Hi, we have a shot at a standard-size digital hobby servo. The customer builds leg and steering modules for one of the big robot-kit makers, who reopens prices every January. They'd take 20,000 a year if we can make it for about 24 euros apiece and still have something to give at the next round.

At 7.4 V it has to stall at 2.06 N m, hold 0.69 N m for long spells, and turn freely at 375 degrees a second over 180 degrees of travel. Stalls are occasional knocks, usually with a single push rod hooked on 12 to 25 mm from the axis. The host gives 6.0 to 7.4 V and no more than 2.5 A. When new, the output may rock by 1 degree at most. Keep it under 75 g with its lead. It'll see dust, not water.

Their bracket is fixed. Its two halves close round the body and leave a 41 x 21 mm opening. There is 30 mm of depth below the mounting face and 20 mm above it to the tip of the output, plus 10 mm free at one end, low down, for the lead. Fixing is by four 4.5 mm holes on 48 x 10 mm, and the output axis sits 10.1 mm off the pattern's middle, toward the lead. Their arms need the usual 25-tooth spline, 5.9 mm across, tapped M3. Pack one two-sided horn for the rods. The lead is 300 mm long with the usual three-way plug at 2.54 mm, and the command is a pulse. Remember we're a small gear and plastics shop: our finest hob is module 0.3, and we can't grind tiny bores after hardening.

The designer's answer:

**What a stalled rod does to the output**

The peak is 2.06 N m. A rod on the horn's inner hole, 12 mm out, then pulls with 172 N; at the outer hole, 24.8 mm out, with 83 N. That side load matters as much as the torque. The speed of 375 degrees a second is 62.5 rpm.

**A motor for a 21 mm opening**

I choose a brushed coreless motor, 16 mm across and 18 mm long, rated 24,000 rpm and 8.8 mN m stalled at 7.4 V. A brushless motor would last longer, but it needs a three-phase bridge and rotor sensing, which the 24 euro aim won't carry. The motor stands upright at the end away from the lead. Lying down, it would need a right-angle mesh.

The speed caps the ratio at 24,000 / 62.5 = 384. The supply caps the torque: a limit of 2.7 A in the 2.4 ohm winding takes 2.7² x 2.4 = 17.5 W, or 2.4 A from 7.4 V before losses in the bridge. The motor then gives about 7.6 mN m. The ratio has to sit just under its cap, and I settle on 375.4.

**375 to 1 on three shaft lines**

Three meshes don't fit. With thin walls, the opening allows a last wheel of about 44 teeth at module 0.4. On a 12-tooth pinion that gives 3.7, and leaves about 10 for each of the other two. At module 0.3, our finest, an 8-tooth pinion would need an 81-tooth wheel, 24 mm across.

So there are four meshes: 8:54 and 9:52 at module 0.3, then 12:33 and 12:42 at module 0.4. With a separate line for every gear, the centres alone would add up to 38.5 mm, and half a wheel more passes 41 mm. Instead gears 1 and 3 share a fixed shaft in the middle, and gear 2 turns above the motor. Its wheel is a hollow drum over a tower on the deck, which covers the motor pinion and carries gear 2's shaft.

**Aluminium wheels, steel pinions**

The last mesh carries 2.06 / 0.0084 = 245 N. The wheels are 7075 with 3 µm of nickel, turned, broached and hobbed. All four in steel would add about 9 g, more than the 7 g in hand. The motor's pinion is brass. The three pinions fixed in the wheels carry more load, and are 42CrMo4. Because we can't grind a 1.52 mm bore after a quench, they are cut from steel already at about 30 HRC.

Each steel pinion's teeth run on into a turned-down stub, pressed into a matching broached hole, so torque passes by form. Gears 2 and 3 use the same pinion, one of them upside down. They run greased on bought 1.5 mm hardened rollers instead of ball bearings, which serves the price. Brass bushes and the tower hold the rollers.

**Two bearings and a hollow post**

The output runs in a 6 x 10 x 2.5 ball bearing in the cover and a 6 x 13 x 3.5 one inside the gear itself, where it overlaps the teeth by 2 mm. Placed wholly below the gear, that bearing would add 2.9 mm of height. The bearings' middles are 9.3 mm apart and the mesh acts 7.0 mm below the upper one, so of its 261 N the lower bearing takes about 196 N and the upper 65 N. A rod at 12 mm, 10.9 mm above the upper bearing, adds 172 x 20.2 / 9.3 = 374 N there and 202 N below.

The lower bearing sits on a hollow post of the deck. A potentiometer under the deck reaches up through it, and its split blade springs in a slot of the gear, without play. A magnetic sensor wouldn't wear, but the potentiometer suits the price.

A 2 mm pin on the gear meets two blocks in the cover at ±95 degrees, 5 degrees past the commanded travel. It takes 2.06 / 0.0062 = 332 N.

**Nylon where it locates, aluminium where it's hot**

At 0.69 N m the motor draws about 0.9 A and makes 0.9² x 2.4 = 2 W of heat. The middle case is therefore extruded 6063, with a cradle round the motor and paste in the 0.15 mm gap. An all-nylon case would trap that heat; an all-metal one would mean milling or die casting the covers too. Six grooves on each side, 0.3 mm deep, add 23% to the side surface.

Top cover, deck and bottom cover are moulded in PA6-GF30. Moulding alone won't place gear shafts well enough for 0.03 to 0.04 mm of backlash, so register and shaft seats are milled afterwards, to a position of 0.04 mm. The cover fits the deck's lip with 0.01 mm a side. The horn is moulded in the same nylon.

An O-ring on the output and a thin ring round the deck's lip keep grease in and dust out. A rubber grommet closes the lead's notch.

**Board and wires**

The board lies under the potentiometer, pressed by two foam pads against the case's ribs and cradle. It has a four-MOSFET bridge, and a comparator that enforces the 2.7 A. The controller's program, which isn't part of the design yet, must also multiply the motor's current by the share of time that the bridge is on, which gives the bridge's mean draw from the host, and shorten that time to keep the draw at 2.4 A. Motor and potentiometer wires plug in. The lead is soldered, and a crimped clip behind the grommet takes a tug. No wire crosses a moving joint.

**Building and opening it**

Gear 1 slides in under the tower before its shaft is pushed through. The motor is screwed on from above, then come gear 2, the output gear at mid travel, gear 3, the upper bearing, the rings and the cover. Potentiometer, middle case, board and bottom cover follow from below. Four 1.7 x 28 screws pass through the three lower layers and form 4.4 mm of thread in the top cover.

Four screws open the servo again, but threads formed in nylon won't take many openings, and a new motor means lifting the gears out.

**Check against the brief**

- **Stall torque, 2.06 N m:** to be tested. It needs 2.06 / (0.0076 x 375.4) = 72% from the train, or 92% a mesh.
- **Strength at stall:** missed with a single rod. Where the rod's pull and the tooth force add up, the upper bearing sees 245 N with the outer hole and 440 N with the inner one, against a static rating of about 220 N. The lower one sees up to 400 N against about 440 N. The middle shaft bends at an estimated 1,000 MPa, past its fatigue limit. The last wheels' teeth should hold, at an estimated 440 MPa against a yield of 500, but their flanks will dent, so repeated hard stalls wear in backlash. Steel for these wheels has to be worked out before release, within the 7 g of mass left. The nylon post, at an estimated 75 MPa, is to be tested. So is the nylon horn, whose spline takes 2.06 / 0.00284 = 725 N round its teeth. Before release, the upper bearing must give way to one rated above 440 N static; its size has to be worked out, and may cost some of the 3 mm of height left. A wider ring won't pass between the cover's stop blocks, which stand 10.1 mm apart, so the stop, or the way the bearing goes in, has to be worked out with it. The model still has the 6 x 10 x 2.5 bearing there. How many stalls the middle shaft stands has to be tested, as a thicker one would need a larger pinion in gear 1.
- **Lasting torque, 0.69 N m:** the upper bearing stays under 150 N. Heating is to be tested.
- **Speed, 375 degrees a second:** to be tested. The motor allows 384 before gear friction.
- **Travel, 180 degrees:** met, at ±90.
- **Rock, 1 degree:** to be tested; I estimate 0.6.
- **Supply, 2.5 A:** to be tested. The 2.7 A limit alone would miss it in a stall near 6.5 V, where the winding's 17.5 W takes 17.5 / 6.5 = 2.7 A. When the motor turns slowly under full load, the bridge stays fully on and would take 2.7 A there too. With the controller's cap, once it is written, the servo takes 2.4 A and the board's own 5 mA, which leaves about 0.1 A for errors in reading the current. The cap costs some torque below 7.4 V and in slow turning. In a stall at 7.4 V the winding takes 17.5 / 7.4 = 2.36 A, so only 0.04 A is left for the bridge's losses. A warm winding uses that up, so the stall torque at 7.4 V is to be tested with this cap at work and the motor warm.
- **Mass, 75 g:** met, at 64 g and at most 4 g more for the lead.
- **Opening and height:** met. The body is 40.3 x 20.2 mm in an opening of 41 x 21, with 26.7 of 30 mm below the mounting face and 17.0 of 20 mm above. The lead's boot stands out 4.1 of the 10 mm.
- **Holes, axis, spline, lead and horn:** met. Four 4.5 mm holes, open at the ends, lie on 48 x 10 mm, and the axis 10.1 mm off their middle, toward the lead. The spline has 25 teeth, 5.9 mm across, and is tapped M3. The lead is 300 mm long with a three-way plug at 2.54 mm, and its orange core carries the command pulse. One two-armed horn is packed.
- **Dust:** to be tested. The motor bay's joints to deck and bottom cover are plain lips without a seal, and nothing is watertight.
- **Price, 24 euros:** not costed. A costing at 20,000 a year has to come before any offer, and show what is left to give in January. The brushed motor, potentiometer, plain gear bores, shared pinion and moulded covers serve it.

design.py (build123d, millimetres) builds the pieces and their assembly, and ends with product, the parts list, where each made piece names the folder of its shop programs. Its other words: bodies: what moves as one, the first standing still; joins: how the copies of a body hold; joints: a tree, each at 0 in the pose drawn; stops: copies that meet at the end of a range; couples: gears, screws, belts and cables; cables: drawn only; order: each copy with the way it comes from, and how far; show: about six seconds of the product at work; beside: lies by the product; yearly: how many are made in a year; spec: the ratings, loads, sizes and flows of such a product; drives: what moves each axis; tolerances: datums, sizes and fits that matter, by piece. Part 1 of 2:

FILE: design.py
"""Standard-size digital servo: coreless motor, four spur meshes, potentiometer feedback."""

from math import acos, asin, cos, degrees, pi, radians, sin, tan
from typing import NamedTuple

from build123d import *


class Teeth(NamedTuple):
    """Involute teeth, as a hob cuts them."""

    module: float
    count: int
    shift: float
    tip_d: float
    backlash: float = 0

    @property
    def pitch_d(self):
        return self.module * self.count

    @property
    def root_d(self):
        return self.pitch_d - 2 * self.module * (1.25 - self.shift)

    def half_tooth(self, d):
        """Half of the angle, in degrees, that a tooth fills at diameter d."""
        rack = radians(PRESSURE_ANGLE)
        flank = acos(min(1, self.pitch_d * cos(rack) / d))
        at_pitch = (pi / 2 + 2 * self.shift * tan(rack) - self.backlash / self.module) / self.count
        return degrees(at_pitch + tan(rack) - rack - tan(flank) + flank)


# Case: four layers, and four screws through them
CASE_L, CASE_W, CASE_R = 40.3, 20.2, 1.3
BOTTOM_H, MIDDLE_H, DECK_H, COVER_H = 2.8, 15.5, 4.9, 14
MIDDLE_Z = BOTTOM_H
DECK_Z = MIDDLE_Z + MIDDLE_H
JOINT_Z = DECK_Z + DECK_H  # deck to top cover; all heights in the gearbox count from here
DRAFT, LEAST_DRAFT, SHUT_OFF = 1, 0.5, 5
LEAD_IN, SEAM = 0.3, 0.15
SCREW_INSET, SCREW_D, SCREW_L, SCREW_HOLE_D, SCREW_PILOT_D = 2.6, 1.7, 28, 2, 1.45
SCREW_HEAD_D, SCREW_HEAD_H, SCREW_END_ROOM = 3.4, 1, 0.6
SCREW_X, SCREW_Y = CASE_L / 2 - SCREW_INSET, CASE_W / 2 - SCREW_INSET
LIP_T, LIP_H, LIP_PLAY, LIP_R = 0.8, 0.8, 0.1, 1.1
PILOT_PLAY = 0.05  # on the diameter
# The deck's upper lip is a close register for the cover; it and the gear train's seats are milled to size after moulding
REGISTER_INSET, REGISTER_H, REGISTER_PLAY = 1.1, 1.3, 0.01

# Gear train, 375.4:1, in synthetic gear grease with MoS2, NLGI 1; the shifts suit the centre distances
PRESSURE_ANGLE, FINE_BACKLASH, BACKLASH = 20, 0.04, 0.03
CENTRES, OUTPUT_CENTRES = 9.2, 10.9
MOTOR_TEETH, WHEEL1_TEETH = Teeth(0.3, 8, 0.52, 3.25), Teeth(0.3, 54, -0.84, 16.3, FINE_BACKLASH)  # the finest hob's module
PINION1_TEETH, WHEEL2_TEETH = Teeth(0.3, 9, 0.42, 3.54), Teeth(0.3, 52, -0.25, 16.05, FINE_BACKLASH)
PINION_TEETH = Teeth(0.4, 12, 0.45, 5.92, BACKLASH)
WHEEL3_TEETH, OUTPUT_TEETH = Teeth(0.4, 33, 0.09, 14), Teeth(0.4, 42, -0.19, 17.4)
OUTPUT_X = 10.1
CENTRE_X = OUTPUT_X - OUTPUT_CENTRES
MOTOR_X = CENTRE_X - CENTRES
END_PLAY = 0.1
PASS_GAP = 0.4  # between wheels that overlap: more than both can float on their shafts
SHAFT_D, CENTRE_SHAFT_L, FAR_SHAFT_L = 1.5, 13.8, 9.8  # the nearest stock lengths
GEAR_BORE_D, TOWER_SEAT_D = 1.52, 1.49  # the gears run on the shafts, which are a push fit in bushes and tower
CENTRE_BUSH_D, CENTRE_BUSH_L, CENTRE_BOSS_D = 4, 2.2, 7
FAR_BUSH_D, FAR_BUSH_L, FAR_BOSS_D, BUSH_PRESS = 3, 1.6, 5.2, 0.03
STUB_PRESS, STUB_PLAY = 0.02, 0.02  # a pinion's stub is tight on its tips and just free on flanks and roots
MOTOR_PINION_L, MOTOR_PINION_BORE_D = 1.9, 1
GEAR1_Z, WHEEL1_T = 1, 0.7
PINION1_FACE, PINION1_STUB_D, FINE_LEAD_IN = 1.9, 3, 0.2
WHEEL2_T, DRUM_D, DRUM_BORE_D, DRUM_TOP_Z, DRUM_EDGE = 1.2, 9.5, 7.5, 6, 0.4
PINION_FACE, STUB_L, STUB_D = 5.3, 1.4, 5.1
WHEEL3_T, RECESS_D, RECESS_FLOOR_D = 2.3, 11.2, 9.6
GEAR2_Z = GEAR1_Z + WHEEL1_T + PASS_GAP
DRUM_H = DRUM_TOP_Z - GEAR2_Z
PINION2_Z = DRUM_TOP_Z - STUB_L
PINION3_Z = GEAR1_Z + WHEEL1_T + PINION1_FACE + END_PLAY
WHEEL3_Z = PINION3_Z + PINION_FACE
TOOTH_EDGE = 0.15

# Output gear; its heights count from its underside
OUTPUT_Z, OUTPUT_H = 2.7, 17.8
OUTPUT_HUB_D, OUTPUT_HUB_H, OUTPUT_FACE = 15, 0.9, 5
SHOULDER_D, SHOULDER_H = 7.3, 9.2
SPLINE_TEETH, SPLINE_D, SPLINE_L, SPLINE_EDGE = 25, 5.9, 4.2, 0.45  # 25T servo spline, tapped M3
SPLINE_ROOT_D, SPLINE_CREST_D = 5.4, 5.95  # its V flanks would meet just outside the tips
NECK_D, NECK_L = 5.3, 0.5  # the broach runs out in a neck, where rolled flutes would fade
HORN_THREAD_D, HORN_THREAD_L, HORN_TAP_DRILL_D, HORN_DRILL_L, HORN_SINK_D = 3, 5.5, 2.5, 7.5, 3.8
BLADE_SLOT_L, BLADE_SLOT_W, BLADE_SLOT_DEPTH = 4.4, 1.5, 2.6
LOWER_SEAT_H, RELIEF_D, RELIEF_H = 2.9, 9, 0.3
PIN_D, PIN_L, PIN_R = 2, 6, 6.2
PIN_PRESS, PIN_DEPTH = 0.02, 2.7  # an oversize pin, since the shop has no undersize reamer of 2
PIN_VENT_D, PIN_VENT_DEPTH = 1.6, 3.3
TRAVEL, STOP_ANGLE = 90, 95


class Bearing(NamedTuple):
    bore: float
    outside: float
    width: float
    ring_t: float


UPPER_BEARING = Bearing(6, 10, 2.5, 0.5)
LOWER_BEARING = Bearing(6, 13, 3.5, 0.8)
# The rings that turn are pressed, m5 and N7 once the gear's coat has added its 0.006; those that stand are pushed in by hand
JOURNAL_PRESS, SEAT_PRESS, SLIP = 0.002, 0.01, 0.01  # on the diameter
RACE_GAP, RACE_STEP = 0.1, 0.2
UPPER_BEARING_Z = OUTPUT_Z + SHOULDER_H
LOWER_BEARING_Z = OUTPUT_Z + LOWER_SEAT_H - LOWER_BEARING.width
# Two rings keep the gears' grease in and dust out; the servo is not watertight
SEAL_CORD, GLAND_D, GLAND_H = 1, 7.6, 1.1
GLAND_LEAD_L, GLAND_LEAD_ANGLE = 0.6, 20  # the gland's mouth is wider than its ring, which goes in greased
CASE_CORD, CASE_GLAND_W, CASE_GLAND_H = 0.5, 0.62, 0.38

# Top cover
COVER_WALL, ROOF_T, EDGE_R, BLEND_R = 1.2, 1.2, 0.3, 0.2
WALL_INSET, SKIRT_X = 0.1, 18.1  # under each ear a skirt stands proud of the wall
EAR_Z, EAR_T, EAR_SPAN, EAR_W, EAR_R = 3.5, 2.5, 53.2, 18.5, 1.5
MOUNT_X, MOUNT_Y, MOUNT_D, MOUNT_SLOT = 48, 10, 4.5, 2.8  # standard servo mount: four holes of 4.5 on 48 x 10
EAR_RIB_T, EAR_RIB_H, EAR_RIB_TOE = 1.1, 2, 0.3
LEDGE_Z, STEP_H, PAD_INSET, PAD_EDGE, STEP_R = 11.7, 0.5, 0.7, 0.8, 0.8
PAD_R = CASE_W / 2 - PAD_INSET
RAMP_FOOT_X, RAMP_TOP_X, RAMP_R = -15.2, -13.2, 0.8
BOSS_D, BOSS_H, BOSS_DRAFT, RING_D, RING_H, OUTPUT_HOLE_D = 14, 1.7, 5, 10.3, 0.4, 6.3
HOUSING_D, CORNER_BOSS_R, COVER_RIB_T, OUTPUT_ROOM_D = 12.4, 1.7, 0.8, 18.1
PROUD = 0.3  # the upper bearing and the far bush stand out of their bosses, which clear stop pin and gear 3
LUG_L, LUG_Y, LUG_Z, LUG_CORE_D, NEST_D, NEST_DEPTH = 4.4, 5.05, 9, 1.3, 2.2, 0.4
FAR_BUSH_Z = DRUM_TOP_Z + PINION_FACE + END_PLAY
CENTRE_BUSH_Z = WHEEL3_Z + STUB_L + END_PLAY
SCREW_BOSS_Z = REGISTER_H + END_PLAY
GLAND_Z = UPPER_BEARING_Z + UPPER_BEARING.width + END_PLAY
LABEL_X, LABEL_L, LABEL_W, LABEL_R, LABEL_T, LABEL_SINK, LABEL_PLAY = -4.7, 14.8, 14.8, 1, 0.25, 0.15, 0.1

# Gear deck
DECK_T, COLUMN_R = 2, 1.9
TOWER_D, TOWER_H, HOOD_D, WINDOW_D = 6.6, 3, 4.6, 4.7
PINION_ROOM_D, PINION_ROOM_H, WHEEL1_ROOM_D = 3.7, 2.2, 16.7
POST_FOOT_D, POST_BORE_D = 7.2, 3.3
POST_FLARE_D, POST_FLARE_H = 11, 1.7
DECK_BUSH_Z = GEAR1_Z - END_PLAY - CENTRE_BUSH_L
TOWER_TOP_Z = PINION2_Z - END_PLAY

# Middle case
MIDDLE_INSET, RIM_T, REBATE_H, MIDDLE_WALL = 0.1, 0.7, 1, 1.6
MIDDLE_L, MIDDLE_W = CASE_L - 2 * MIDDLE_INSET, CASE_W - 2 * MIDDLE_INSET
LIP_INSET = MIDDLE_INSET + RIM_T + LIP_PLAY
GROOVES, GROOVE_W, GROOVE_PITCH, GROOVE_DEPTH = 6, 1.3, 2.3, 0.3
CRADLE_D, CRADLE_T, PROFILE_R = 16.3, 1.2, 0.4  # heat-sink paste fills the gap round the motor
CHANNEL_D, CHANNEL_MOUTH, CHANNEL_X, CHANNEL_Y = 2.2, 1.5, 16.8, 4.8
STOP_RIB_X, STOP_RIB_T, STOP_RIB_Y = 14, 1.2, 7.2

# Bottom cover
BASE_T, FOOT_H, FOOT_INSET, FOOT_DRAFT, CORNER_RECESS_R = 1.1, 1, 0.3, 10, 2.4
BOARD_STOP_T, BOARD_STOP_Y, BOARD_PLAY = 0.8, 7, 0.2

# Motor and potentiometer
MOTOR_D, MOTOR_L, MOTOR_PILOT_D, MOTOR_PILOT_H, MOTOR_HOLES = 16, 18, 5, 1, 12
MOTOR_SHAFT_D, MOTOR_THREAD_D, MOTOR_THREAD_L, MOTOR_HOLE_D = 1.5, 1.6, 2.8, 1.8
KNURL_RIBS, KNURL_ROOT_D, KNURL_CREST_D = 12, 0.95, 1.03  # rolled on a shaft end of 1 mm
CAN_T, MOTOR_END_T, MAGNET_D, MAGNET_L, CUP_T, AIR_GAP, COMMUTATOR_D = 1.2, 3.4, 11, 9.5, 0.7, 0.3, 3
TAG_W, TAG_T, TAG_L, MOTOR_TAG_Y = 1.4, 0.3, 1.7, 5.5
POT_L, POT_W, POT_H, POT_SPIGOT_D, POT_SPIGOT_H = 11, 8.8, 5, 5, 0.8
POT_EAR_Y, POT_EAR_W, POT_EAR_T, POT_BOSS_D, POT_BOSS_H = 6.4, 3.2, 0.8, 3.6, 3.7
POT_BOSS_RISE, POT_RIB_T = 0.5, 1
POT_SHAFT_D, POT_TAG_X, POT_TAG_PITCH = 3, -4, 2.5
BLADE_L, BLADE_SLIT, BLADE_SQUEEZE = 6, 0.5, 0.06  # the split blade springs against its slot, and so has no play
POT_SCREW_L, POT_HOLE_D = 5, 1.9
SMALL_HEAD_D, SMALL_HEAD_H, MOTOR_SCREW_L = 3.2, 1.3, 4

# Board, lead and plug
SUPPLY_VOLTS, STALL_AMPS, STALL_TORQUE = 7.4, 2.5, 2.06
BOARD_X0, BOARD_X1, BOARD_W, BOARD_T, BOARD_R = -1.6, 15.45, 16.4, 0.8, 0.5
BOARD_TOP_Z = MIDDLE_Z + REBATE_H
BOARD_Z = BOARD_TOP_Z - BOARD_T
LEAD_PAD_X, LEAD_PAD_PITCH = 13.6, 1.8
MOTOR_SOCKET_X, POT_SOCKET_X = 1.55, 2.5
SOCKET_PITCH, SOCKET_L, SOCKET_BACK, SOCKET_H, SOCKET_WALL, MATED_H, WIRE_H = 1.2, 4.5, 2, 1.4, 0.5, 1.65, 1  # Molex Pico-EZmate
SOCKET_GRIP = 0.02  # the plug's friction lock, drawn as a tight width
FOAM_X, FOAM_Y, FOAM_L, FOAM_W, FOAM_T = 8.5, 6.6, 7, 3, 2.7
CORE_D, MOTOR_WIRE_D, POT_WIRE_D = 1.3, 0.8, 0.7
LEAD_Z = BOARD_TOP_Z + CORE_D / 2
NOTCH_W, NOTCH_H = 6, 2 * (LEAD_Z - MIDDLE_Z)
GROMMET_SQUEEZE, LEAD_GRIP, FLANGE_W, FLANGE_T, BOOT_L, BOOT_DRAFT = 0.3, 0.2, 7.6, 1, 3.2, 4
CLIP_L, CLIP_T = 1.3, 0.4  # crimped on the lead behind the grommet, it takes a tug
CLIP_X = MIDDLE_L / 2 - MIDDLE_WALL - LEAD_IN - FLANGE_T - CLIP_L
BEND_R = 2.5
PLUG_L, PLUG_W, PLUG_T, PLUG_PITCH = 14, 7.9, 2.6, 2.54  # JR servo plug, three ways at 2.54
PLUG_WINDOW_X, PLUG_WINDOW_L, PLUG_KEY, CONTACT_W, CONTACT_X, CONTACT_L = 8, 4, 0.5, 1.6, 2, 11
LANCE_L, LANCE_T, PLUG_GRIP_L, PLUG_GRIP_T = 2.2, 0.35, 4, 0.25
PLUG_X, LOOP_X, LOOP_R = 47, 58, 12

# Horn
HORN_HUB_D, HORN_HUB_H, HORN_T, HORN_MIDDLE_D, HORN_TIP_D = 9.4, 6.2, 2.3, 13.4, 7.4
HORN_RING_D, HORN_RING_H, HORN_MOUTH_D, HORN_MOUTH_H, HORN_WELL_D = 12.6, 1.2, 7.6, 1, 6.2
HORN_SOCKET_H, HORN_WELL_Z, HORN_SCREW_HOLE_D = 3.8, 5.2, 3.2
HORN_PRESS, HORN_LEAD_IN = 0.02, 0.5  # a snug push onto the spline
HORN_HOLES, HORN_HOLE_D, HORN_FIRST_R, HORN_HOLE_PITCH = 5, 1.4, 12, 3.2
HORN_REACH = HORN_FIRST_R + (HORN_HOLES - 1) * HORN_HOLE_PITCH
HORN_GUSSET_T, HORN_GUSSET_H, MIDDLE_GUSSET_L, EDGE_GUSSET_L, EDGE_GUSSET_Y = 0.9, 0.9, 8.8, 9.6, 5.7
HORN_SCREW_L, HORN_HEAD_D, HORN_HEAD_H = 6, 5.6, 2.4

SIDES, CORES = (-1, 1), (-1, 0, 1)
UP = (Align.CENTER, Align.CENTER, Align.MIN)
DOWN = (Align.CENTER, Align.CENTER, Align.MAX)


def level(z):
    """A sketch plane at height z that faces up."""
    return Plane.XY.offset(z)


def under(z):
    """A sketch plane at height z that faces down."""
    return Plane((0, 0, z), x_dir=(1, 0, 0), z_dir=(0, 0, -1))


def polar(d, angle):
    return d / 2 * cos(radians(angle)), d / 2 * sin(radians(angle))


def corner_blocks(z_plane, corner_r):
    side = 2 * (SCREW_INSET + corner_r)
    with BuildSketch(z_plane) as blocks:
        with GridLocations(CASE_L, CASE_W, 2, 2):
            RectangleRounded(side, side, corner_r)
    return blocks.sketch


def case_outline(z_plane, inset, radius, corner_r=0):
    """The case's outline drawn in by inset; corner_r leaves a block standing round each case screw."""
    with BuildSketch(z_plane) as outline:
        RectangleRounded(CASE_L - 2 * inset, CASE_W - 2 * inset, radius)
        if corner_r:
            add(corner_blocks(level(0), corner_r), mode=Mode.SUBTRACT)
    return outline.sketch


def screw_holes(z_plane, d):
    with BuildSketch(z_plane) as holes:
        with GridLocations(2 * SCREW_X, 2 * SCREW_Y, 2, 2):
            Circle(d / 2)
    return holes.sketch


def tooth_gaps(z, teeth, narrower=0):
    """All gaps of a gear at height z, with a tooth on +x."""
    root_d = teeth.root_d + narrower
    sizes = (root_d, (root_d + teeth.tip_d) / 2, teeth.tip_d + teeth.module / 10)
    half = [180 / teeth.count - teeth.half_tooth(d) - degrees(narrower / 2 / d) for d in sizes]
    with BuildSketch() as gap:
        with BuildLine():
            left = ThreePointArc(*[polar(d, a) for d, a in zip(sizes, half)])
            right = ThreePointArc(*[polar(d, -a) for d, a in zip(sizes, half)])
            ThreePointArc(left @ 0, polar(root_d, 0), right @ 0)
            ThreePointArc(left @ 1, polar(sizes[-1], 0), right @ 1)
        make_face()
    with BuildSketch(level(z)) as gaps:
        with PolarLocations(0, teeth.count, start_angle=180 / teeth.count):
            add(gap.sketch)
    return gaps.sketch


def stub_hole(z, teeth, stub_d):
    """The hole that takes a pinion's teeth, turned down to a stub."""
    with BuildSketch(level(z)) as hole:
        Circle((stub_d - STUB_PRESS) / 2)
        add(tooth_gaps(0, teeth._replace(tip_d=stub_d), STUB_PLAY), mode=Mode.SUBTRACT)
    return hole.sketch


def serration(z, count, crest_d, root_d):
    """V teeth round the axis, one of them on +x."""
    with BuildSketch(level(z)) as star:
        Polygon(*[polar(d, 180 * k / count) for k, d in enumerate(count * (crest_d, root_d))], align=None)
    return star.sketch


def half_section(*points):
    """A half section from (diameter, height) points, to be revolved about z."""
    with BuildSketch(Plane.XZ) as section:
        with BuildLine():
            Polyline(*[(d / 2, z) for d, z in points], close=True)
        make_face()
    return section.sketch


def seat(d, depth, x, z, way, lead_in=LEAD_IN, stock=0):
    """A round seat with a lead-in, its mouth at (x, 0, z); way is 1 if it runs upward, -1 if downward. Stock stays on its wall and floor."""
    bore, floor = d - 2 * stock, way * (depth - stock)
    with BuildPart() as room:
        revolve(half_section((0, 0), (d + 2 * lead_in, 0), (bore, way * (lead_in + stock)), (bore, floor), (0, floor)), Axis.Z)
    return Pos(x, 0, z) * room.part


def screw_pilot(z, grip):
    """The hole in which a screw forms its thread, from z upward."""
    return seat(SCREW_PILOT_D, grip + SCREW_END_ROOM, 0, z, 1, (SCREW_D - SCREW_PILOT_D) / 2)


def moulded_room(z_plane, inset, radius, corner_r, depth, draft):
    """A room from that plane inward, its floor rounded into its walls, with a block left standing round each case screw."""
    with BuildPart() as room:
        extrude(case_outline(z_plane, inset, radius), depth, taper=draft)
        fillet(room.edges().group_by(Axis(z_plane.origin, z_plane.z_dir))[-1], EDGE_R)
        extrude(corner_blocks(z_plane, corner_r), depth, taper=-draft, mode=Mode.SUBTRACT)
    return room.part


def between_skirts(width, stock=0):
    """What lies under the ears' level and between the two skirts."""
    top_x = SKIRT_X + (EAR_Z + stock) * tan(radians(SHUT_OFF))
    with BuildPart() as wedge:
        with BuildSketch(Plane.XZ):
            Polygon((-SKIRT_X, -stock), (SKIRT_X, -stock), (top_x, EAR_Z), (-top_x, EAR_Z), align=None)
        extrude(amount=width / 2, both=True)
    return wedge.part


def make_top_cover(stock=0):
    """Stock is what the moulding has more on rim, register and seats."""
    roof_z, pad_roof_z = LEDGE_Z - ROOF_T, COVER_H - ROOF_T
    ear_top = EAR_Z + EAR_T
    with BuildPart() as cover:
        # A skirt under each ear, drafted downward, and the walls, drafted upward from the rim
        extrude(case_outline(under(EAR_Z), 0, CASE_R), EAR_Z + stock, taper=LEAST_DRAFT)
        add(between_skirts(2 * CASE_W, stock), mode=Mode.SUBTRACT)
        extrude(case_outline(level(-stock), WALL_INSET, CASE_R), LEDGE_Z + stock, taper=LEAST_DRAFT)
        fillet(cover.edges().group_by(Axis.Z)[-1], EDGE_R)

        # Label pad: round about the output, with a ramp down to a low step at the motor end
        with BuildSketch(level(LEDGE_Z)):
            RectangleRounded(CASE_L / 2 - PAD_INSET, 2 * PAD_R, STEP_R, align=(Align.MAX, Align.CENTER))
        extrude(amount=STEP_H, taper=DRAFT)
        fillet(cover.edges().group_by(Axis.Z)[-1], BLEND_R)
        with BuildPart() as pad:
            with BuildSketch(level(LEDGE_Z)):
                with Locations((OUTPUT_X, 0)):
                    Circle(PAD_R)
                    Rectangle(OUTPUT_X - RAMP_FOOT_X, 2 * PAD_R, align=(Align.MAX, Align.CENTER))
            extrude(amount=COVER_H - LEDGE_Z, taper=DRAFT)
            chamfer(pad.edges().group_by(Axis.Z)[-1].sort_by(Axis.X)[1:], PAD_EDGE)
            with BuildSketch(Plane.XZ) as ramp:
                Polygon((RAMP_FOOT_X, LEDGE_Z), (CASE_L, LEDGE_Z), (CASE_L, COVER_H), (RAMP_TOP_X, COVER_H), (RAMP_FOOT_X, LEDGE_Z + STEP_H), align=None)
                fillet(ramp.vertices().group_by(Axis.Y)[-1].sort_by(Axis.X)[0], RAMP_R)
            extrude(amount=CASE_W / 2, both=True, mode=Mode.INTERSECT)
        with BuildSketch(under(COVER_H)):
            with Locations((LABEL_X, 0)):
                RectangleRounded(LABEL_L + 2 * LABEL_PLAY, LABEL_W + 2 * LABEL_PLAY, LABEL_R + LABEL_PLAY)
        extrude(amount=LABEL_SINK, mode=Mode.SUBTRACT)

        # Boss and ring round the output
        for d, z, h in (BOSS_D, COVER_H, BOSS_H), (RING_D, COVER_H + BOSS_H, RING_H):
            with BuildSketch(level(z)):
                with Locations((OUTPUT_X, 0)):
                    Circle(d / 2)
            extrude(amount=h, taper=BOSS_DRAFT)
            fillet(cover.edges().group_by(Axis.Z)[-1], BLEND_R)
        fillet(cover.edges().filter_by(lambda edge: edge.is_closed).group_by(Axis.Z)[0], BLEND_R)

        # Ears with their open holes, and a rib on each
        with BuildPart() as ears:
            with BuildSketch(level(EAR_Z)):
                RectangleRounded(EAR_SPAN, EAR_W, EAR_R)
                with GridLocations(MOUNT_X, MOUNT_Y, 2, 2):
                    Circle(MOUNT_D / 2, mode=Mode.SUBTRACT)
                with GridLocations(EAR_SPAN, MOUNT_Y, 2, 2):
                    Rectangle(EAR_SPAN - MOUNT_X, MOUNT_SLOT, mode=Mode.SUBTRACT)
            extrude(amount=EAR_T)
            draft(ears.faces().filter_by(Plane.XY, reverse=True), level(EAR_Z), DRAFT)
            fillet(ears.edges().group_by(Axis.Z)[-1], BLEND_R)
        with BuildPart() as ribs:
            with BuildSketch(Plane.XZ):
                toe, heel = EAR_SPAN / 2 - EDGE_R, CASE_L / 2 - EDGE_R
                Polygon((heel, ear_top), (toe, ear_top), (toe, ear_top + EAR_RIB_TOE), (heel, ear_top + EAR_RIB_H), align=None)
                mirror(about=Plane.YZ)
            extrude(amount=EAR_RIB_T / 2, both=True)
            fillet(ribs.edges().group_by(SortBy.LENGTH)[-1], BLEND_R)

        # Gland of the case seal, register, and gear room, with a screw boss in each corner
        gland_inset = REGISTER_INSET + REGISTER_PLAY - CASE_GLAND_W
        extrude(case_outline(level(-stock), gland_inset + stock, LIP_R + CASE_GLAND_W), CASE_GLAND_H, mode=Mode.SUBTRACT)
        extrude(case_outline(level(-stock), REGISTER_INSET + stock, LIP_R), SCREW_BOSS_Z + stock, mode=Mode.SUBTRACT)
        add(moulded_room(level(SCREW_BOSS_Z), COVER_WALL, LIP_R, CORNER_BOSS_R, roof_z - SCREW_BOSS_Z, LEAST_DRAFT), mode=Mode.SUBTRACT)
        # The output wheel's room is round all the way, and hollows the two screw bosses beside it
        with BuildSketch():
            with Locations((OUTPUT_X, 0)):
                Circle(OUTPUT_ROOM_D / 2)
        extrude(amount=LUG_Z, taper=LEAST_DRAFT, mode=Mode.SUBTRACT)
        with GridLocations(2 * SCREW_X, 2 * SCREW_Y, 2, 2):
            add(screw_pilot(SCREW_BOSS_Z, FOOT_H + SCREW_L - JOINT_Z - SCREW_BOSS_Z), mode=Mode.SUBTRACT)
        with BuildPart(mode=Mode.SUBTRACT) as pad_room:
            with BuildSketch(level(roof_z)):
                with Locations((OUTPUT_X, 0)):
                    Circle(PAD_R - ROOF_T)
                    Rectangle(OUTPUT_X - RAMP_FOOT_X, 2 * (PAD_R - ROOF_T), align=(Align.MAX, Align.CENTER))
            extrude(amount=pad_roof_z - roof_z, taper=DRAFT)
            chamfer(pad_room.edges().group_by(Axis.Z)[-1].sort_by(Axis.X)[0], RAMP_TOP_X - RAMP_FOOT_X)

        # Bearing housing and bush bosses, tied to each other and, along the teeth's forces, to the side walls
        housing_z, far_boss_z = UPPER_BEARING_Z + PROUD, FAR_BUSH_Z + PROUD
        for x, d, z in (OUTPUT_X, HOUSING_D, housing_z), (CENTRE_X, CENTRE_BOSS_D, CENTRE_BUSH_Z), (MOTOR_X, FAR_BOSS_D, far_boss_z):
            with Locations((x, 0, z)):
                Cylinder(d / 2, pad_roof_z - z, align=UP)
        with Locations((0, 0, housing_z)):
            Box(OUTPUT_X - MOTOR_X, COVER_RIB_T, pad_roof_z - housing_z, align=UP)
        with Locations((CENTRE_X, 0, far_boss_z), (MOTOR_X, 0, far_boss_z)):
            Box(COVER_RIB_T, 2 * PAD_R - ROOF_T, pad_roof_z - far_boss_z, align=UP)

        # Two stop blocks, grown into roof and side wall, cored, and hollowed to take the pin on a broad face
        pin_x, pin_y = polar(2 * PIN_R, STOP_ANGLE)
        nest_x, lug_w = OUTPUT_X + pin_x - PIN_D / 2, PAD_R - SEAM - LUG_Y
        lug_x = nest_x + NEST_DEPTH - LUG_L / 2
        with BuildSketch(level(LUG_Z)):
            with Locations((lug_x, 0)), GridLocations(0, 2 * LUG_Y + lug_w, 1, 2):
                Rectangle(LUG_L, lug_w)
            with Locations((nest_x + NEST_D / 2, 0)), GridLocations(0, 2 * pin_y, 1, 2):
                Circle(NEST_D / 2, mode=Mode.SUBTRACT)
        extrude(amount=pad_roof_z - LUG_Z, taper=-LEAST_DRAFT)
        with Locations((lug_x, 0, LUG_Z)), GridLocations(0, 2 * LUG_Y + lug_w + LUG_CORE_D / 2, 1, 2):
            Cylinder(LUG_CORE_D / 2, housing_z - LUG_Z, align=UP, mode=Mode.SUBTRACT)

        # Seats of the upper bearing, its seal and the two bushes
        add(seat(UPPER_BEARING.outside + SLIP, GLAND_Z - housing_z, OUTPUT_X, housing_z, 1, stock=stock), mode=Mode.SUBTRACT)
        with BuildSketch(under(GLAND_Z + GLAND_LEAD_L)):
            with Locations((OUTPUT_X, 0)):
                Circle(GLAND_D / 2)
        extrude(amount=GLAND_LEAD_L + stock, taper=-GLAND_LEAD_ANGLE, mode=Mode.SUBTRACT)
        with Locations((OUTPUT_X, 0, GLAND_Z)):
            Cylinder(GLAND_D / 2, GLAND_H, align=UP, mode=Mode.SUBTRACT)
            Cylinder(OUTPUT_HOLE_D / 2, COVER_H, align=UP, mode=Mode.SUBTRACT)
        add(seat(CENTRE_BUSH_D, CENTRE_BUSH_L, CENTRE_X, CENTRE_BUSH_Z, 1, stock=stock), mode=Mode.SUBTRACT)
        add(seat(FAR_BUSH_D, FAR_BUSH_L - PROUD, MOTOR_X, far_boss_z, 1, stock=stock), mode=Mode.SUBTRACT)
    return cover.part


def make_gear_deck(stock=0):
    """Stock is what the moulding has more on ledge, register, post, tower and seats."""
    top_inset, lip_z = REGISTER_INSET + REGISTER_PLAY, -DECK_H - LIP_H
    with BuildPart() as deck:
        # The visible band, with a lip into the middle case and the register for the top cover
        extrude(case_outline(under(stock), 0, CASE_R), DECK_H + stock, taper=LEAST_DRAFT)
        chamfer(deck.edges().group_by(Axis.Z)[-1], SEAM + stock)
        extrude(case_outline(under(-DECK_H), LIP_INSET, LIP_R), LIP_H)
        chamfer(deck.edges().group_by(Axis.Z)[0], SEAM)
        extrude(case_outline(level(0), top_inset - stock, LIP_R + stock), REGISTER_H)
        chamfer(deck.edges().group_by(Axis.Z)[-1], LEAD_IN + stock)
        extrude(case_outline(level(0), top_inset + LIP_T, LIP_R, CORNER_BOSS_R), REGISTER_H, mode=Mode.SUBTRACT)
        with Locations((CENTRE_X, 0, 0)):
            Cylinder(WHEEL1_ROOM_D / 2, REGISTER_H, align=UP, mode=Mode.SUBTRACT)
        add(moulded_room(level(lip_z), LIP_INSET + LIP_T, LIP_R, COLUMN_R, -lip_z - DECK_T, LEAST_DRAFT), mode=Mode.SUBTRACT)
        extrude(screw_holes(level(lip_z), SCREW_HOLE_D), REGISTER_H - lip_z, mode=Mode.SUBTRACT)

        # Tower over the motor pinion: it carries the far shaft, and is open toward gear 1 inside the motor's pilot seat
        with BuildSketch(mode=Mode.PRIVATE) as wheel_way:
            with Locations((CENTRE_X, 0)):
                Rectangle(WHEEL1_ROOM_D, CASE_W)
        with BuildSketch():
            with Locations((MOTOR_X, 0)):
                Circle(TOWER_D / 2)
            add(wheel_way.sketch, mode=Mode.SUBTRACT)
        extrude(amount=TOWER_H, taper=SHUT_OFF)
        with BuildSketch():
            with Locations((MOTOR_X, 0)):
                Circle(HOOD_D / 2)
        extrude(amount=TOWER_TOP_Z + stock, taper=SHUT_OFF)
        with BuildSketch(level(-DECK_T)):
            with Locations((MOTOR_X, 0)):
                Circle(WINDOW_D / 2)
            add(wheel_way.sketch, mode=Mode.INTERSECT)
            with Locations((MOTOR_X, 0)):
                Circle(PINION_ROOM_D / 2)
        extrude(amount=DECK_T + PINION_ROOM_H, taper=LEAST_DRAFT, mode=Mode.SUBTRACT)
        add(seat(MOTOR_PILOT_D + SLIP, MOTOR_PILOT_H + END_PLAY, MOTOR_X, -DECK_T, 1, stock=stock), mode=Mode.SUBTRACT)
        add(seat(TOWER_SEAT_D, TOWER_TOP_Z + stock - TOWER_H, MOTOR_X, TOWER_TOP_Z + stock, -1, LEAD_IN + stock, stock), mode=Mode.SUBTRACT)
        with Locations((MOTOR_X, 0, 0)), GridLocations(0, MOTOR_HOLES, 1, 2):
            Cylinder(MOTOR_HOLE_D / 2, DECK_T, align=DOWN, mode=Mode.SUBTRACT)

        # Boss for the centre shaft's bush
        with Locations((CENTRE_X, 0, 0)):
            Cylinder(CENTRE_BOSS_D / 2, DECK_BUSH_Z + CENTRE_BUSH_L, align=UP)
        add(seat(CENTRE_BUSH_D, CENTRE_BUSH_L, CENTRE_X, DECK_BUSH_Z + CENTRE_BUSH_L, -1, stock=stock), mode=Mode.SUBTRACT)

        # Hollow post for the lower bearing, flared into the floor, and flatted where gear 1 passes over the flare
        with BuildPart() as post:
            with Locations((OUTPUT_X, 0, 0)):
                Cone(POST_FLARE_D / 2, POST_FOOT_D / 2, POST_FLARE_H, align=UP)
                Cylinder(POST_FOOT_D / 2, LOWER_BEARING_Z + stock, align=UP)
                Cylinder((LOWER_BEARING.bore - SLIP) / 2 + stock, LOWER_BEARING_Z + LOWER_BEARING.width, align=UP)
            chamfer(post.edges().group_by(Axis.Z)[-1], LEAD_IN + stock)
            with BuildSketch(level(GEAR1_Z - PASS_GAP)):
                add(wheel_way.sketch)
            extrude(amount=COVER_H, taper=-LEAST_DRAFT, mode=Mode.SUBTRACT)
        with Locations((OUTPUT_X, 0, -DECK_T)):
            Cylinder(POST_BORE_D / 2, COVER_H, align=UP, mode=Mode.SUBTRACT)

        # Seat of the potentiometer, and its two screw bosses, which rise through the floor
        add(seat(POT_SPIGOT_D + PILOT_PLAY, POT_SPIGOT_H + END_PLAY, OUTPUT_X, -DECK_T, 1), mode=Mode.SUBTRACT)
        boss_l = CASE_W / 2 - LIP_INSET - LIP_T / 2 - POT_EAR_Y
        with BuildSketch(under(-DECK_T)):
            with Locations((OUTPUT_X, 0)):
                with GridLocations(0, 2 * POT_EAR_Y, 1, 2):
                    Circle(POT_BOSS_D / 2)
                with GridLocations(0, 2 * POT_EAR_Y + boss_l, 1, 2):
                    Rectangle(POT_RIB_T, boss_l)
        extrude(amount=POT_BOSS_H, taper=DRAFT)
        with Locations((OUTPUT_X, 0, 0)), GridLocations(0, 2 * POT_EAR_Y, 1, 2):
            Cylinder(POT_EAR_W / 2, POT_BOSS_RISE, align=UP)
            add(screw_pilot(-DECK_T - POT_BOSS_H, POT_BOSS_H + DECK_T + POT_BOSS_RISE), mode=Mode.SUBTRACT)
    return deck.part


def middle_profile():
    """The extruded section: a cradle for the motor, a bay with two ribs that the board bears on, and four open screw channels"""
    bay_end, bay_w = MIDDLE_L / 2 - MIDDLE_WALL, MIDDLE_W - 2 * MIDDLE_WALL
    from_left = (Align.MIN, Align.CENTER)
    with BuildSketch() as bay:
        with Locations((MOTOR_X, 0)):
            Rectangle(bay_end - MOTOR_X, bay_w, align=from_left)
            Circle(CRADLE_D / 2 + CRADLE_T, mode=Mode.SUBTRACT)
        with Locations((STOP_RIB_X, 0)), GridLocations(0, STOP_RIB_Y + bay_w / 2, 1, 2):
            Rectangle(STOP_RIB_T, bay_w / 2 - STOP_RIB_Y, mode=Mode.SUBTRACT)
        with Locations((CHANNEL_X, 0)), GridLocations(0, CHANNEL_Y + bay_w / 2, 1, 2):
            Rectangle(bay_end - CHANNEL_X, bay_w / 2 - CHANNEL_Y, align=from_left, mode=Mode.SUBTRACT)
        fillet([corner for corner in bay.vertices() if corner.X < STOP_RIB_X + STOP_RIB_T or abs(corner.Y) < SCREW_Y], PROFILE_R)
    with BuildSketch() as profile:
        RectangleRounded(MIDDLE_L, MIDDLE_W, CASE_R)
        add(bay.sketch, mode=Mode.SUBTRACT)
        with Locations((MOTOR_X, 0)):
            Circle(CRADLE_D / 2, mode=Mode.SUBTRACT)
        add(screw_holes(level(0), CHANNEL_D), mode=Mode.SUBTRACT)
        for j in SIDES:
            with Locations((-SCREW_X, j * SCREW_Y)):
                Rectangle(CRADLE_D / 2, CHANNEL_MOUTH, rotation=-45 * j, align=from_left, mode=Mode.SUBTRACT)
    return profile.sketch


def make_middle_case():
    with BuildPart() as case:
        extrude(middle_profile(), MIDDLE_H)
        chamfer([edge for end in case.faces().filter_by(Plane.XY) for edge in end.outer_wire().edges()], SEAM)
        # A rebate in each end takes the lip of deck or bottom cover
        for z_plane in level(0), under(MIDDLE_H):
            extrude(case_outline(z_plane, MIDDLE_INSET + RIM_T, LIP_R), REBATE_H, mode=Mode.SUBTRACT)
        # Cooling grooves along both sides
        with BuildSketch(Plane.YZ):
            with Locations((0, MIDDLE_H / 2)), GridLocations(MIDDLE_W, GROOVE_PITCH, 2, GROOVES):
                Rectangle(2 * GROOVE_DEPTH, GROOVE_W)
        extrude(amount=MIDDLE_L / 2, both=True, mode=Mode.SUBTRACT)
        # Notch for the lead's grommet
        with Locations((MIDDLE_L / 2, 0, 0)):
            Box(4 * MIDDLE_WALL, NOTCH_W, NOTCH_H, align=UP, mode=Mode.SUBTRACT)
    return case.part


def make_bottom_cover():
    inner_inset, top = LIP_INSET + LIP_T, BOTTOM_H + LIP_H
    with BuildPart() as cover:
        extrude(case_outline(under(BOTTOM_H), 0, CASE_R), BOTTOM_H - FOOT_H, taper=DRAFT)
        chamfer(cover.edges().group_by(Axis.Z)[-1], SEAM)
        # The foot stands back at the corners, to sink the screw heads
        extrude(case_outline(under(FOOT_H), FOOT_INSET, CASE_R, CORNER_RECESS_R), FOOT_H, taper=FOOT_DRAFT)
        # Lip, room, screw columns, a gap for the grommet and two stops for the board
        extrude(case_outline(level(BOTTOM_H), LIP_INSET, LIP_R), LIP_H)
        chamfer(cover.edges().group_by(Axis.Z)[-1], SEAM)
        shelf_z = FOOT_H + BASE_T
        extrude(case_outline(under(top), inner_inset, LIP_R, COLUMN_R), top - shelf_z, mode=Mode.SUBTRACT)
        add(moulded_room(under(shelf_z), inner_inset, LIP_R, CORNER_RECESS_R + BASE_T, FOOT_H, DRAFT), mode=Mode.SUBTRACT)
        extrude(screw_holes(level(0), SCREW_HOLE_D), top, mode=Mode.SUBTRACT)
        with Locations((CASE_L / 2, 0, BOTTOM_H)):
            Box(2 * SCREW_INSET, FLANGE_W + 2 * LEAD_IN, LIP_H, align=UP, mode=Mode.SUBTRACT)
        stop_l = CASE_W / 2 - inner_inset - BOARD_STOP_Y
        with Locations((BOARD_X0 - BOARD_PLAY - BOARD_STOP_T / 2, 0, BASE_T)), GridLocations(0, 2 * BOARD_STOP_Y + stop_l, 1, 2):
            Box(BOARD_STOP_T, stop_l, top - BASE_T, align=UP)
    return cover.part


def make_label():
    with BuildPart() as label:
        with BuildSketch():
            RectangleRounded(LABEL_L, LABEL_W, LABEL_R)
        extrude(amount=LABEL_T)
    return label.part


def output_outline():
    """The output gear's turned outside as (diameter, height), from the hub's underside to the spline's tip."""
    tip_d, teeth_top, journal_d = OUTPUT_TEETH.tip_d, OUTPUT_HUB_H + OUTPUT_FACE, UPPER_BEARING.bore + JOURNAL_PRESS
    spline_z = OUTPUT_H - SPLINE_L
    neck_z = spline_z - NECK_L
    return [
        (OUTPUT_HUB_D - 2 * TOOTH_EDGE, 0), (OUTPUT_HUB_D, TOOTH_EDGE), (OUTPUT_HUB_D, OUTPUT_HUB_H),
        (tip_d - 2 * TOOTH_EDGE, OUTPUT_HUB_H), (tip_d, OUTPUT_HUB_H + TOOTH_EDGE), (tip_d, teeth_top - TOOTH_EDGE),
        (tip_d - 2 * TOOTH_EDGE, teeth_top), (SHOULDER_D, teeth_top), (SHOULDER_D, SHOULDER_H - TOOTH_EDGE), (SHOULDER_D - 2 * TOOTH_EDGE, SHOULDER_H),
        (journal_d, SHOULDER_H), (journal_d, neck_z - LEAD_IN), (journal_d - 2 * LEAD_IN, neck_z), (NECK_D, neck_z), (NECK_D, spline_z),
        (SPLINE_D, spline_z), (SPLINE_D, OUTPUT_H - SPLINE_EDGE), (SPLINE_D - 2 * SPLINE_EDGE, OUTPUT_H),
    ]


def make_output_gear():
    teeth_top, slot_z = OUTPUT_HUB_H + OUTPUT_FACE, LOWER_SEAT_H + RELIEF_H
    with BuildPart() as gear:
        revolve(half_section((0, 0), *output_outline(), (0, OUTPUT_H)), Axis.Z)
        extrude(tooth_gaps(OUTPUT_HUB_H, OUTPUT_TEETH), OUTPUT_FACE, mode=Mode.SUBTRACT)
        with BuildSketch(level(OUTPUT_H - SPLINE_L)):
            Circle(SHOULDER_D / 2)
            add(serration(0, SPLINE_TEETH, SPLINE_CREST_D, SPLINE_ROOT_D), mode=Mode.SUBTRACT)
        extrude(amount=SPLINE_L, mode=Mode.SUBTRACT)
        # Thread for the horn screw; the stop pin's hole, with a step to seat it and a vent into the bearing's seat
        with Locations((0, 0, OUTPUT_H)):
            CounterSinkHole(HORN_THREAD_D / 2, HORN_SINK_D / 2, HORN_THREAD_L, counter_sink_angle=90)
            Hole(HORN_TAP_DRILL_D / 2, HORN_DRILL_L)
        add(seat(PIN_D, PIN_DEPTH, PIN_R, teeth_top, -1), mode=Mode.SUBTRACT)
        with Locations((PIN_R, 0, teeth_top)):
            Cylinder(PIN_VENT_D / 2, PIN_VENT_DEPTH, align=DOWN, mode=Mode.SUBTRACT)
        # Seat of the lower bearing, and the slot that drives the potentiometer, with a lead-in for its blade
        add(seat(LOWER_BEARING.outside - SEAT_PRESS, LOWER_SEAT_H, 0, 0, 1), mode=Mode.SUBTRACT)
        Cylinder(RELIEF_D / 2, slot_z, align=UP, mode=Mode.SUBTRACT)
        with BuildSketch(level(slot_z)):
            SlotOverall(BLADE_SLOT_L, BLADE_SLOT_W)
        extrude(amount=BLADE_SLOT_DEPTH, mode=Mode.SUBTRACT)
        chamfer(gear.faces().filter_by(Plane.XY).sort_by_distance((0, 0, slot_z))[0].inner_wires()[0].edges(), LEAD_IN)
    return gear.part


def make_third_wheel():
    tip_d = WHEEL3_TEETH.tip_d
    with BuildPart() as wheel:
        revolve(half_section(
            (0, 0), (tip_d - 2 * TOOTH_EDGE, 0), (tip_d, TOOTH_EDGE), (tip_d, WHEEL3_T - TOOTH_EDGE), (tip_d - 2 * TOOTH_EDGE, WHEEL3_T),
            (RECESS_D, WHEEL3_T), (RECESS_FLOOR_D, STUB_L), (0, STUB_L)), Axis.Z)
        extrude(tooth_gaps(0, WHEEL3_TEETH), WHEEL3_T, mode=Mode.SUBTRACT)
        extrude(stub_hole(0, PINION_TEETH, STUB_D), STUB_L, mode=Mode.SUBTRACT)
    return wheel.part


def make_second_wheel():
    tip_d, web_z = WHEEL2_TEETH.tip_d, DRUM_H - STUB_L
    with BuildPart() as wheel:
        revolve(half_section(
            (0, web_z), (DRUM_BORE_D, web_z), (DRUM_BORE_D, 0), (tip_d, 0), (tip_d, WHEEL2_T), (DRUM_D, WHEEL2_T),
            (DRUM_D, DRUM_H - DRUM_EDGE), (DRUM_D - 2 * DRUM_EDGE, DRUM_H), (0, DRUM_H)), Axis.Z)
        extrude(tooth_gaps(0, WHEEL2_TEETH), WHEEL2_T, mode=Mode.SUBTRACT)
        extrude(stub_hole(web_z, PINION_TEETH, STUB_D), STUB_L, mode=Mode.SUBTRACT)
    return wheel.part


def make_first_wheel():
    with BuildPart() as wheel:
        Cylinder(WHEEL1_TEETH.tip_d / 2, WHEEL1_T, align=UP)
        extrude(tooth_gaps(0, WHEEL1_TEETH), WHEEL1_T, mode=Mode.SUBTRACT)
        extrude(stub_hole(0, PINION1_TEETH, PINION1_STUB_D), WHEEL1_T, mode=Mode.SUBTRACT)
    return wheel.part


def pinion_outline(tip_d, face, stub_d, stub_l, lead_in):
    """A pinion's turned outside as (diameter, height); its teeth run on through the stub."""
    return [(stub_d - 2 * lead_in, 0), (stub_d, lead_in), (stub_d, stub_l), (tip_d, stub_l),
            (tip_d, stub_l + face - TOOTH_EDGE), (tip_d - 2 * TOOTH_EDGE, stub_l + face)]


def bore_outline(d, length, lead_in):
    """A bore with a lead-in at each end as (diameter, height), from the top down."""
    return [(d + 2 * lead_in, length), (d, length - lead_in), (d, lead_in), (d + 2 * lead_in, 0)]


def stub_pinion(teeth, face, stub_d, stub_l, lead_in):
    with BuildPart() as pinion:
        revolve(half_section(*pinion_outline(teeth.tip_d, face, stub_d, stub_l, lead_in), *bore_outline(GEAR_BORE_D, stub_l + face, lead_in)), Axis.Z)
        extrude(tooth_gaps(0, teeth), stub_l + face, mode=Mode.SUBTRACT)
    return pinion.part


def make_tall_pinion():
    return stub_pinion(PINION_TEETH, PINION_FACE, STUB_D, STUB_L, LEAD_IN)


def make_first_pinion():
    return stub_pinion(PINION1_TEETH, PINION1_FACE, PINION1_STUB_D, WHEEL1_T, FINE_LEAD_IN)


def make_motor_pinion():
    with BuildPart() as pinion:
        Cylinder(MOTOR_TEETH.tip_d / 2, MOTOR_PINION_L, align=UP)
        add(seat(MOTOR_PINION_BORE_D, MOTOR_PINION_L, 0, 0, 1, FINE_LEAD_IN), mode=Mode.SUBTRACT)
        extrude(tooth_gaps(0, MOTOR_TEETH), MOTOR_PINION_L, mode=Mode.SUBTRACT)
    return pinion.part


def shaft_bush(seat_d, length):
    with BuildPart() as bush:
        Cylinder((seat_d + BUSH_PRESS) / 2, length, align=UP)
        chamfer(bush.edges().filter_by(GeomType.CIRCLE), TOOTH_EDGE)
        revolve(half_section((0, 0), (0, length), *bore_outline(SHAFT_D, length, LEAD_IN)), Axis.Z, mode=Mode.SUBTRACT)
    return bush.part


def make_centre_bush():
    return shaft_bush(CENTRE_BUSH_D, CENTRE_BUSH_L)


def make_far_bush():
    return shaft_bush(FAR_BUSH_D, FAR_BUSH_L)


def lead_slot(x):
    with BuildSketch(Plane.YZ.offset(x)) as slot:
        SlotOverall(3 * CORE_D - LEAD_GRIP, CORE_D - LEAD_GRIP)
    return slot.sketch

def make_grommet():
    """Drawn free: the case squeezes it, and it grips the lead. Its origin lies on the lead's axis, in the outer face of the middle case."""
    height = NOTCH_H + GROMMET_SQUEEZE
    inner_face = -MIDDLE_WALL - LEAD_IN
    with BuildPart() as grommet:
        with Locations((inner_face, 0, 0)):
            Box(FLANGE_T, FLANGE_W, height, align=(Align.MAX, Align.CENTER, Align.CENTER))
            Box(-inner_face, NOTCH_W + GROMMET_SQUEEZE, height, align=(Align.MIN, Align.CENTER, Align.CENTER))
        Box(FLANGE_T, FLANGE_W, height, align=(Align.MIN, Align.CENTER, Align.CENTER))
        with BuildSketch(Plane.YZ.offset(FLANGE_T)):
            RectangleRounded(NOTCH_W, NOTCH_H, FLANGE_T)
        extrude(amount=BOOT_L, taper=BOOT_DRAFT)
        extrude(lead_slot(0), FLANGE_T + BOOT_L, both=True, mode=Mode.SUBTRACT)
    return grommet.part


def board_outline():
    with BuildSketch() as outline:
        with Locations((BOARD_X0, 0)):
            RectangleRounded(BOARD_X1 - BOARD_X0, BOARD_W, BOARD_R, align=(Align.MIN, Align.CENTER))
    return outline.sketch


def make_control_board():
    with BuildPart() as board:
        extrude(board_outline(), BOARD_T)
    return board.part


def make_board_pad():
    """Drawn free: the board squeezes it by a third."""
    with BuildPart() as pad:
        with BuildSketch():
            RectangleRounded(FOAM_L, FOAM_W, LABEL_R)
        extrude(amount=FOAM_T)
    return pad.part


def make_horn():
    arm_top = HORN_HUB_H + HORN_T
    lean = degrees(asin((HORN_MIDDLE_D - HORN_TIP_D) / 2 / HORN_REACH))
    with BuildPart() as horn:
        with BuildSketch(level(HORN_HUB_H)):
            root, tip = Vector(polar(HORN_MIDDLE_D, 90 - lean)), Vector(polar(HORN_TIP_D, 90 - lean)) + Vector(HORN_REACH, 0)
            with BuildLine():
                for side in SIDES:
                    Line(side * Vector(root.X, -root.Y), side * Vector(tip.X, -tip.Y))
                    ThreePointArc(side * Vector(tip.X, -tip.Y), (side * (HORN_REACH + HORN_TIP_D / 2), 0), side * tip)
                    Line(side * tip, side * root)
                    ThreePointArc(side * root, (0, side * HORN_MIDDLE_D / 2), side * Vector(-root.X, root.Y))
            make_face()
        extrude(amount=HORN_T, taper=DRAFT)
        fillet(horn.edges().group_by(Axis.Z)[-1], EDGE_R)
        with BuildSketch(under(HORN_HUB_H)):
            Circle(HORN_HUB_D / 2)
        extrude(amount=HORN_HUB_H, taper=DRAFT)
        with BuildSketch(level(arm_top)):
            Circle(HORN_RING_D / 2)
        extrude(amount=HORN_RING_H, taper=BOSS_DRAFT)
        fillet(horn.edges().group_by(Axis.Z)[-1], EDGE_R)
        # Three gussets from the ring out along each arm: one in the middle and one beside each edge
        with BuildPart():
            for y, turn, flat, toe in (0, 0, HORN_RING_D / 2 - EDGE_R, MIDDLE_GUSSET_L), (EDGE_GUSSET_Y, lean, HORN_GUSSET_H, EDGE_GUSSET_L):
                with BuildSketch(Plane.XZ.offset(y).rotated((0, 0, turn))), Locations((0, arm_top)):
                    Polygon((0, 0), (toe, 0), (flat, HORN_GUSSET_H), (0, HORN_GUSSET_H), align=None)
                extrude(amount=HORN_GUSSET_T / 2, both=True)
            mirror(about=Plane.XZ)
            mirror(about=Plane.YZ)
        # The screw's well, stepped by a cone
        top = arm_top + HORN_RING_H
        with BuildSketch(under(top)):
            Circle(HORN_MOUTH_D / 2)
        extrude(amount=HORN_MOUTH_H, mode=Mode.SUBTRACT)
        add(seat(HORN_WELL_D, top - HORN_MOUTH_H - HORN_WELL_Z, 0, top - HORN_MOUTH_H, -1, (HORN_MOUTH_D - HORN_WELL_D) / 2), mode=Mode.SUBTRACT)
        # Socket for the 25T servo spline
        extrude(serration(0, SPLINE_TEETH, SPLINE_CREST_D - HORN_PRESS, SPLINE_ROOT_D - HORN_PRESS), HORN_SOCKET_H, mode=Mode.SUBTRACT)
        add(seat(NECK_D, HORN_SOCKET_H, 0, 0, 1, HORN_LEAD_IN), mode=Mode.SUBTRACT)
        Hole(HORN_SCREW_HOLE_D / 2)
        with GridLocations(HORN_FIRST_R + HORN_REACH, 0, 2, 1), GridLocations(HORN_HOLE_PITCH, 0, HORN_HOLES, 1):
            Hole(HORN_HOLE_D / 2)
    return horn.part


# Bought parts


def make_motor():
    """Can, end plates, central magnet and tags; its origin is the middle of the mounting face."""
    bore, inner_d, floor = MOTOR_SHAFT_D + PILOT_PLAY, MOTOR_D - 2 * CAN_T, -MOTOR_L + CAN_T
    magnet_end = -MOTOR_END_T - MAGNET_L
    with BuildPart() as motor:
        revolve(half_section(
            (bore, MOTOR_PILOT_H), (MOTOR_PILOT_D, MOTOR_PILOT_H), (MOTOR_PILOT_D, 0), (MOTOR_D - 2 * LEAD_IN, 0), (MOTOR_D, -LEAD_IN),
            (MOTOR_D, -MOTOR_L + LEAD_IN), (MOTOR_D - 2 * LEAD_IN, -MOTOR_L), (bore, -MOTOR_L), (bore, floor), (inner_d, floor),
            (inner_d, -MOTOR_END_T), (MAGNET_D, -MOTOR_END_T), (MAGNET_D, magnet_end), (bore, magnet_end)), Axis.Z)
        with GridLocations(0, MOTOR_HOLES, 1, 2):
            Cylinder(MOTOR_THREAD_D / 2, MOTOR_THREAD_L, align=DOWN, mode=Mode.SUBTRACT)
        with Locations((0, 0, -MOTOR_L)), GridLocations(0, 2 * MOTOR_TAG_Y, 1, 2):
            Box(TAG_T, TAG_W, TAG_L, align=DOWN)
    return motor.part


def make_motor_rotor():
    """Shaft with its knurled end, cup winding and commutator."""
    cup_d, cup_top = MAGNET_D + 2 * AIR_GAP, -MOTOR_END_T - AIR_GAP
    hub_top, floor = -MOTOR_END_T - MAGNET_L - AIR_GAP, -MOTOR_L + CAN_T + END_PLAY
    with BuildPart() as rotor:
        revolve(half_section(
            (0, DECK_T), (MOTOR_SHAFT_D, DECK_T), (MOTOR_SHAFT_D, hub_top),
            (cup_d, hub_top), (cup_d, cup_top), (cup_d + 2 * CUP_T, cup_top), (cup_d + 2 * CUP_T, hub_top - CUP_T),
            (COMMUTATOR_D, hub_top - CUP_T), (COMMUTATOR_D, floor), (MOTOR_SHAFT_D, floor), (MOTOR_SHAFT_D, -MOTOR_L), (0, -MOTOR_L)), Axis.Z)
        extrude(serration(DECK_T, KNURL_RIBS, KNURL_CREST_D, KNURL_ROOT_D), MOTOR_PINION_L)
    return rotor.part


def make_potentiometer():
    with BuildPart() as pot:
        with BuildSketch(under(0)):
            RectangleRounded(POT_L, POT_W, LABEL_R)
        extrude(amount=POT_H)
        Cylinder(POT_SPIGOT_D / 2, POT_SPIGOT_H, align=UP)
        with BuildSketch(under(-POT_BOSS_H)):
            SlotCenterToCenter(2 * POT_EAR_Y, POT_EAR_W, rotation=90)
            with GridLocations(0, 2 * POT_EAR_Y, 1, 2):
                Circle(POT_HOLE_D / 2, mode=Mode.SUBTRACT)
        extrude(amount=POT_EAR_T)
        with Locations((POT_TAG_X, 0, -POT_H)), GridLocations(0, POT_TAG_PITCH, 1, 3):
            Box(TAG_T, TAG_W, TAG_L, align=DOWN)
        with Locations((0, 0, -POT_BOSS_H)):
            Cylinder((POT_SHAFT_D + PILOT_PLAY) / 2, POT_H, align=UP, mode=Mode.SUBTRACT)
    return pot.part


def make_potentiometer_shaft():
    blade_z = DECK_T + OUTPUT_Z + LOWER_SEAT_H + BLADE_SLOT_DEPTH - BLADE_L
    with BuildPart() as shaft:
        with Locations((0, 0, -POT_BOSS_H)):
            Cylinder(POT_SHAFT_D / 2, POT_BOSS_H + blade_z, align=UP)
        with BuildSketch(level(blade_z)):
            Circle(POT_SHAFT_D / 2)
            Rectangle(POT_SHAFT_D, BLADE_SLOT_W + BLADE_SQUEEZE, mode=Mode.INTERSECT)
        extrude(amount=BLADE_L)
        chamfer(shaft.edges().group_by(Axis.Z)[-1], LEAD_IN)
        with Locations((0, 0, blade_z)):
            Box(POT_SHAFT_D, BLADE_SLIT, BLADE_L, align=UP, mode=Mode.SUBTRACT)
    return shaft.part


def make_inner_ring(bearing):
    with BuildPart() as ring:
        Cylinder(bearing.bore / 2 + bearing.ring_t, bearing.width, align=UP)
        Hole(bearing.bore / 2)
    return ring.part


def make_outer_ring(bearing):
    cage_d, race_d, top = bearing.bore + 2 * bearing.ring_t + RACE_GAP, bearing.outside - 2 * bearing.ring_t + RACE_STEP, bearing.width
    with BuildPart() as ring:
        revolve(half_section(
            (cage_d, RACE_STEP), (race_d, RACE_STEP), (race_d, 0), (bearing.outside, 0), (bearing.outside, top),
            (race_d, top), (race_d, top - RACE_STEP), (cage_d, top - RACE_STEP)), Axis.Z)
        chamfer(ring.edges().filter_by(GeomType.CIRCLE).group_by(SortBy.RADIUS)[-1], TOOTH_EDGE)
    return ring.part


def make_output_seal():
    with BuildPart() as ring:
        Torus((UPPER_BEARING.bore + SEAL_CORD) / 2, SEAL_CORD / 2)
    return ring.part


def make_case_seal():
    """A thin O-ring, stretched round the deck's lip; drawn before the cover squeezes it."""
    inset = REGISTER_INSET + REGISTER_PLAY - CASE_CORD / 2
    with BuildPart() as ring:
        path = case_outline(level(0), inset, LIP_R + CASE_CORD / 2).wire()
        with BuildSketch(Plane.YZ):
            with Locations((CASE_W / 2 - inset, 0)):
                Circle(CASE_CORD / 2)
        sweep(path=path)
    return ring.part


def make_pin(d, length):
    with BuildPart() as pin:
        Cylinder(d / 2, length, align=UP)
        chamfer(pin.edges().filter_by(GeomType.CIRCLE), TOOTH_EDGE)
    return pin.part


def make_screw(d, length, head_d, head_h):
    """A pan head screw with a cross recess."""
    with BuildPart() as screw:
        Cylinder(head_d / 2, head_h, align=UP)
        fillet(screw.edges().group_by(Axis.Z)[-1], head_h / 2)
        Cylinder(d / 2, length, align=DOWN)
        chamfer(screw.edges().group_by(Axis.Z)[0], d / 8)
        with BuildSketch(under(head_h)):
            Rectangle(d, d / 4)
            Rectangle(d / 4, d)
        extrude(amount=0.6 * head_h, mode=Mode.SUBTRACT)
    return screw.part


def make_plug():
    """The housing lies along +x, its origin in the middle of the end that the lead enters."""
    along_x = (Align.MIN, Align.CENTER, Align.CENTER)
    with BuildPart() as plug:
        Box(PLUG_L, PLUG_W, PLUG_T, align=along_x)
        chamfer(plug.edges().filter_by(Axis.X).group_by(Axis.Z)[0], PLUG_KEY)
        with GridLocations(0, PLUG_PITCH, 1, 3):
            Box(CONTACT_X + CONTACT_L, CONTACT_W, CONTACT_W, align=along_x, mode=Mode.SUBTRACT)
            Box(PLUG_L, CONTACT_W / 2, CONTACT_W / 2, align=along_x, mode=Mode.SUBTRACT)
        with Locations((PLUG_WINDOW_X, 0, CONTACT_W / 4)):
            Box(PLUG_WINDOW_L, PLUG_W, PLUG_T, align=UP, mode=Mode.SUBTRACT)
        # A lance in the window locks each contact; the sides have a grip
        with Locations((PLUG_WINDOW_X - PLUG_WINDOW_L / 2, 0, (CONTACT_W + LANCE_T) / 2)), GridLocations(0, PLUG_PITCH, 1, 3):
            Box(LANCE_L, CONTACT_W, LANCE_T, align=along_x)
        with GridLocations(0, PLUG_W + PLUG_GRIP_T, 1, 2):
            Box(PLUG_GRIP_L, PLUG_GRIP_T, CONTACT_W, align=along_x)
    return plug.part
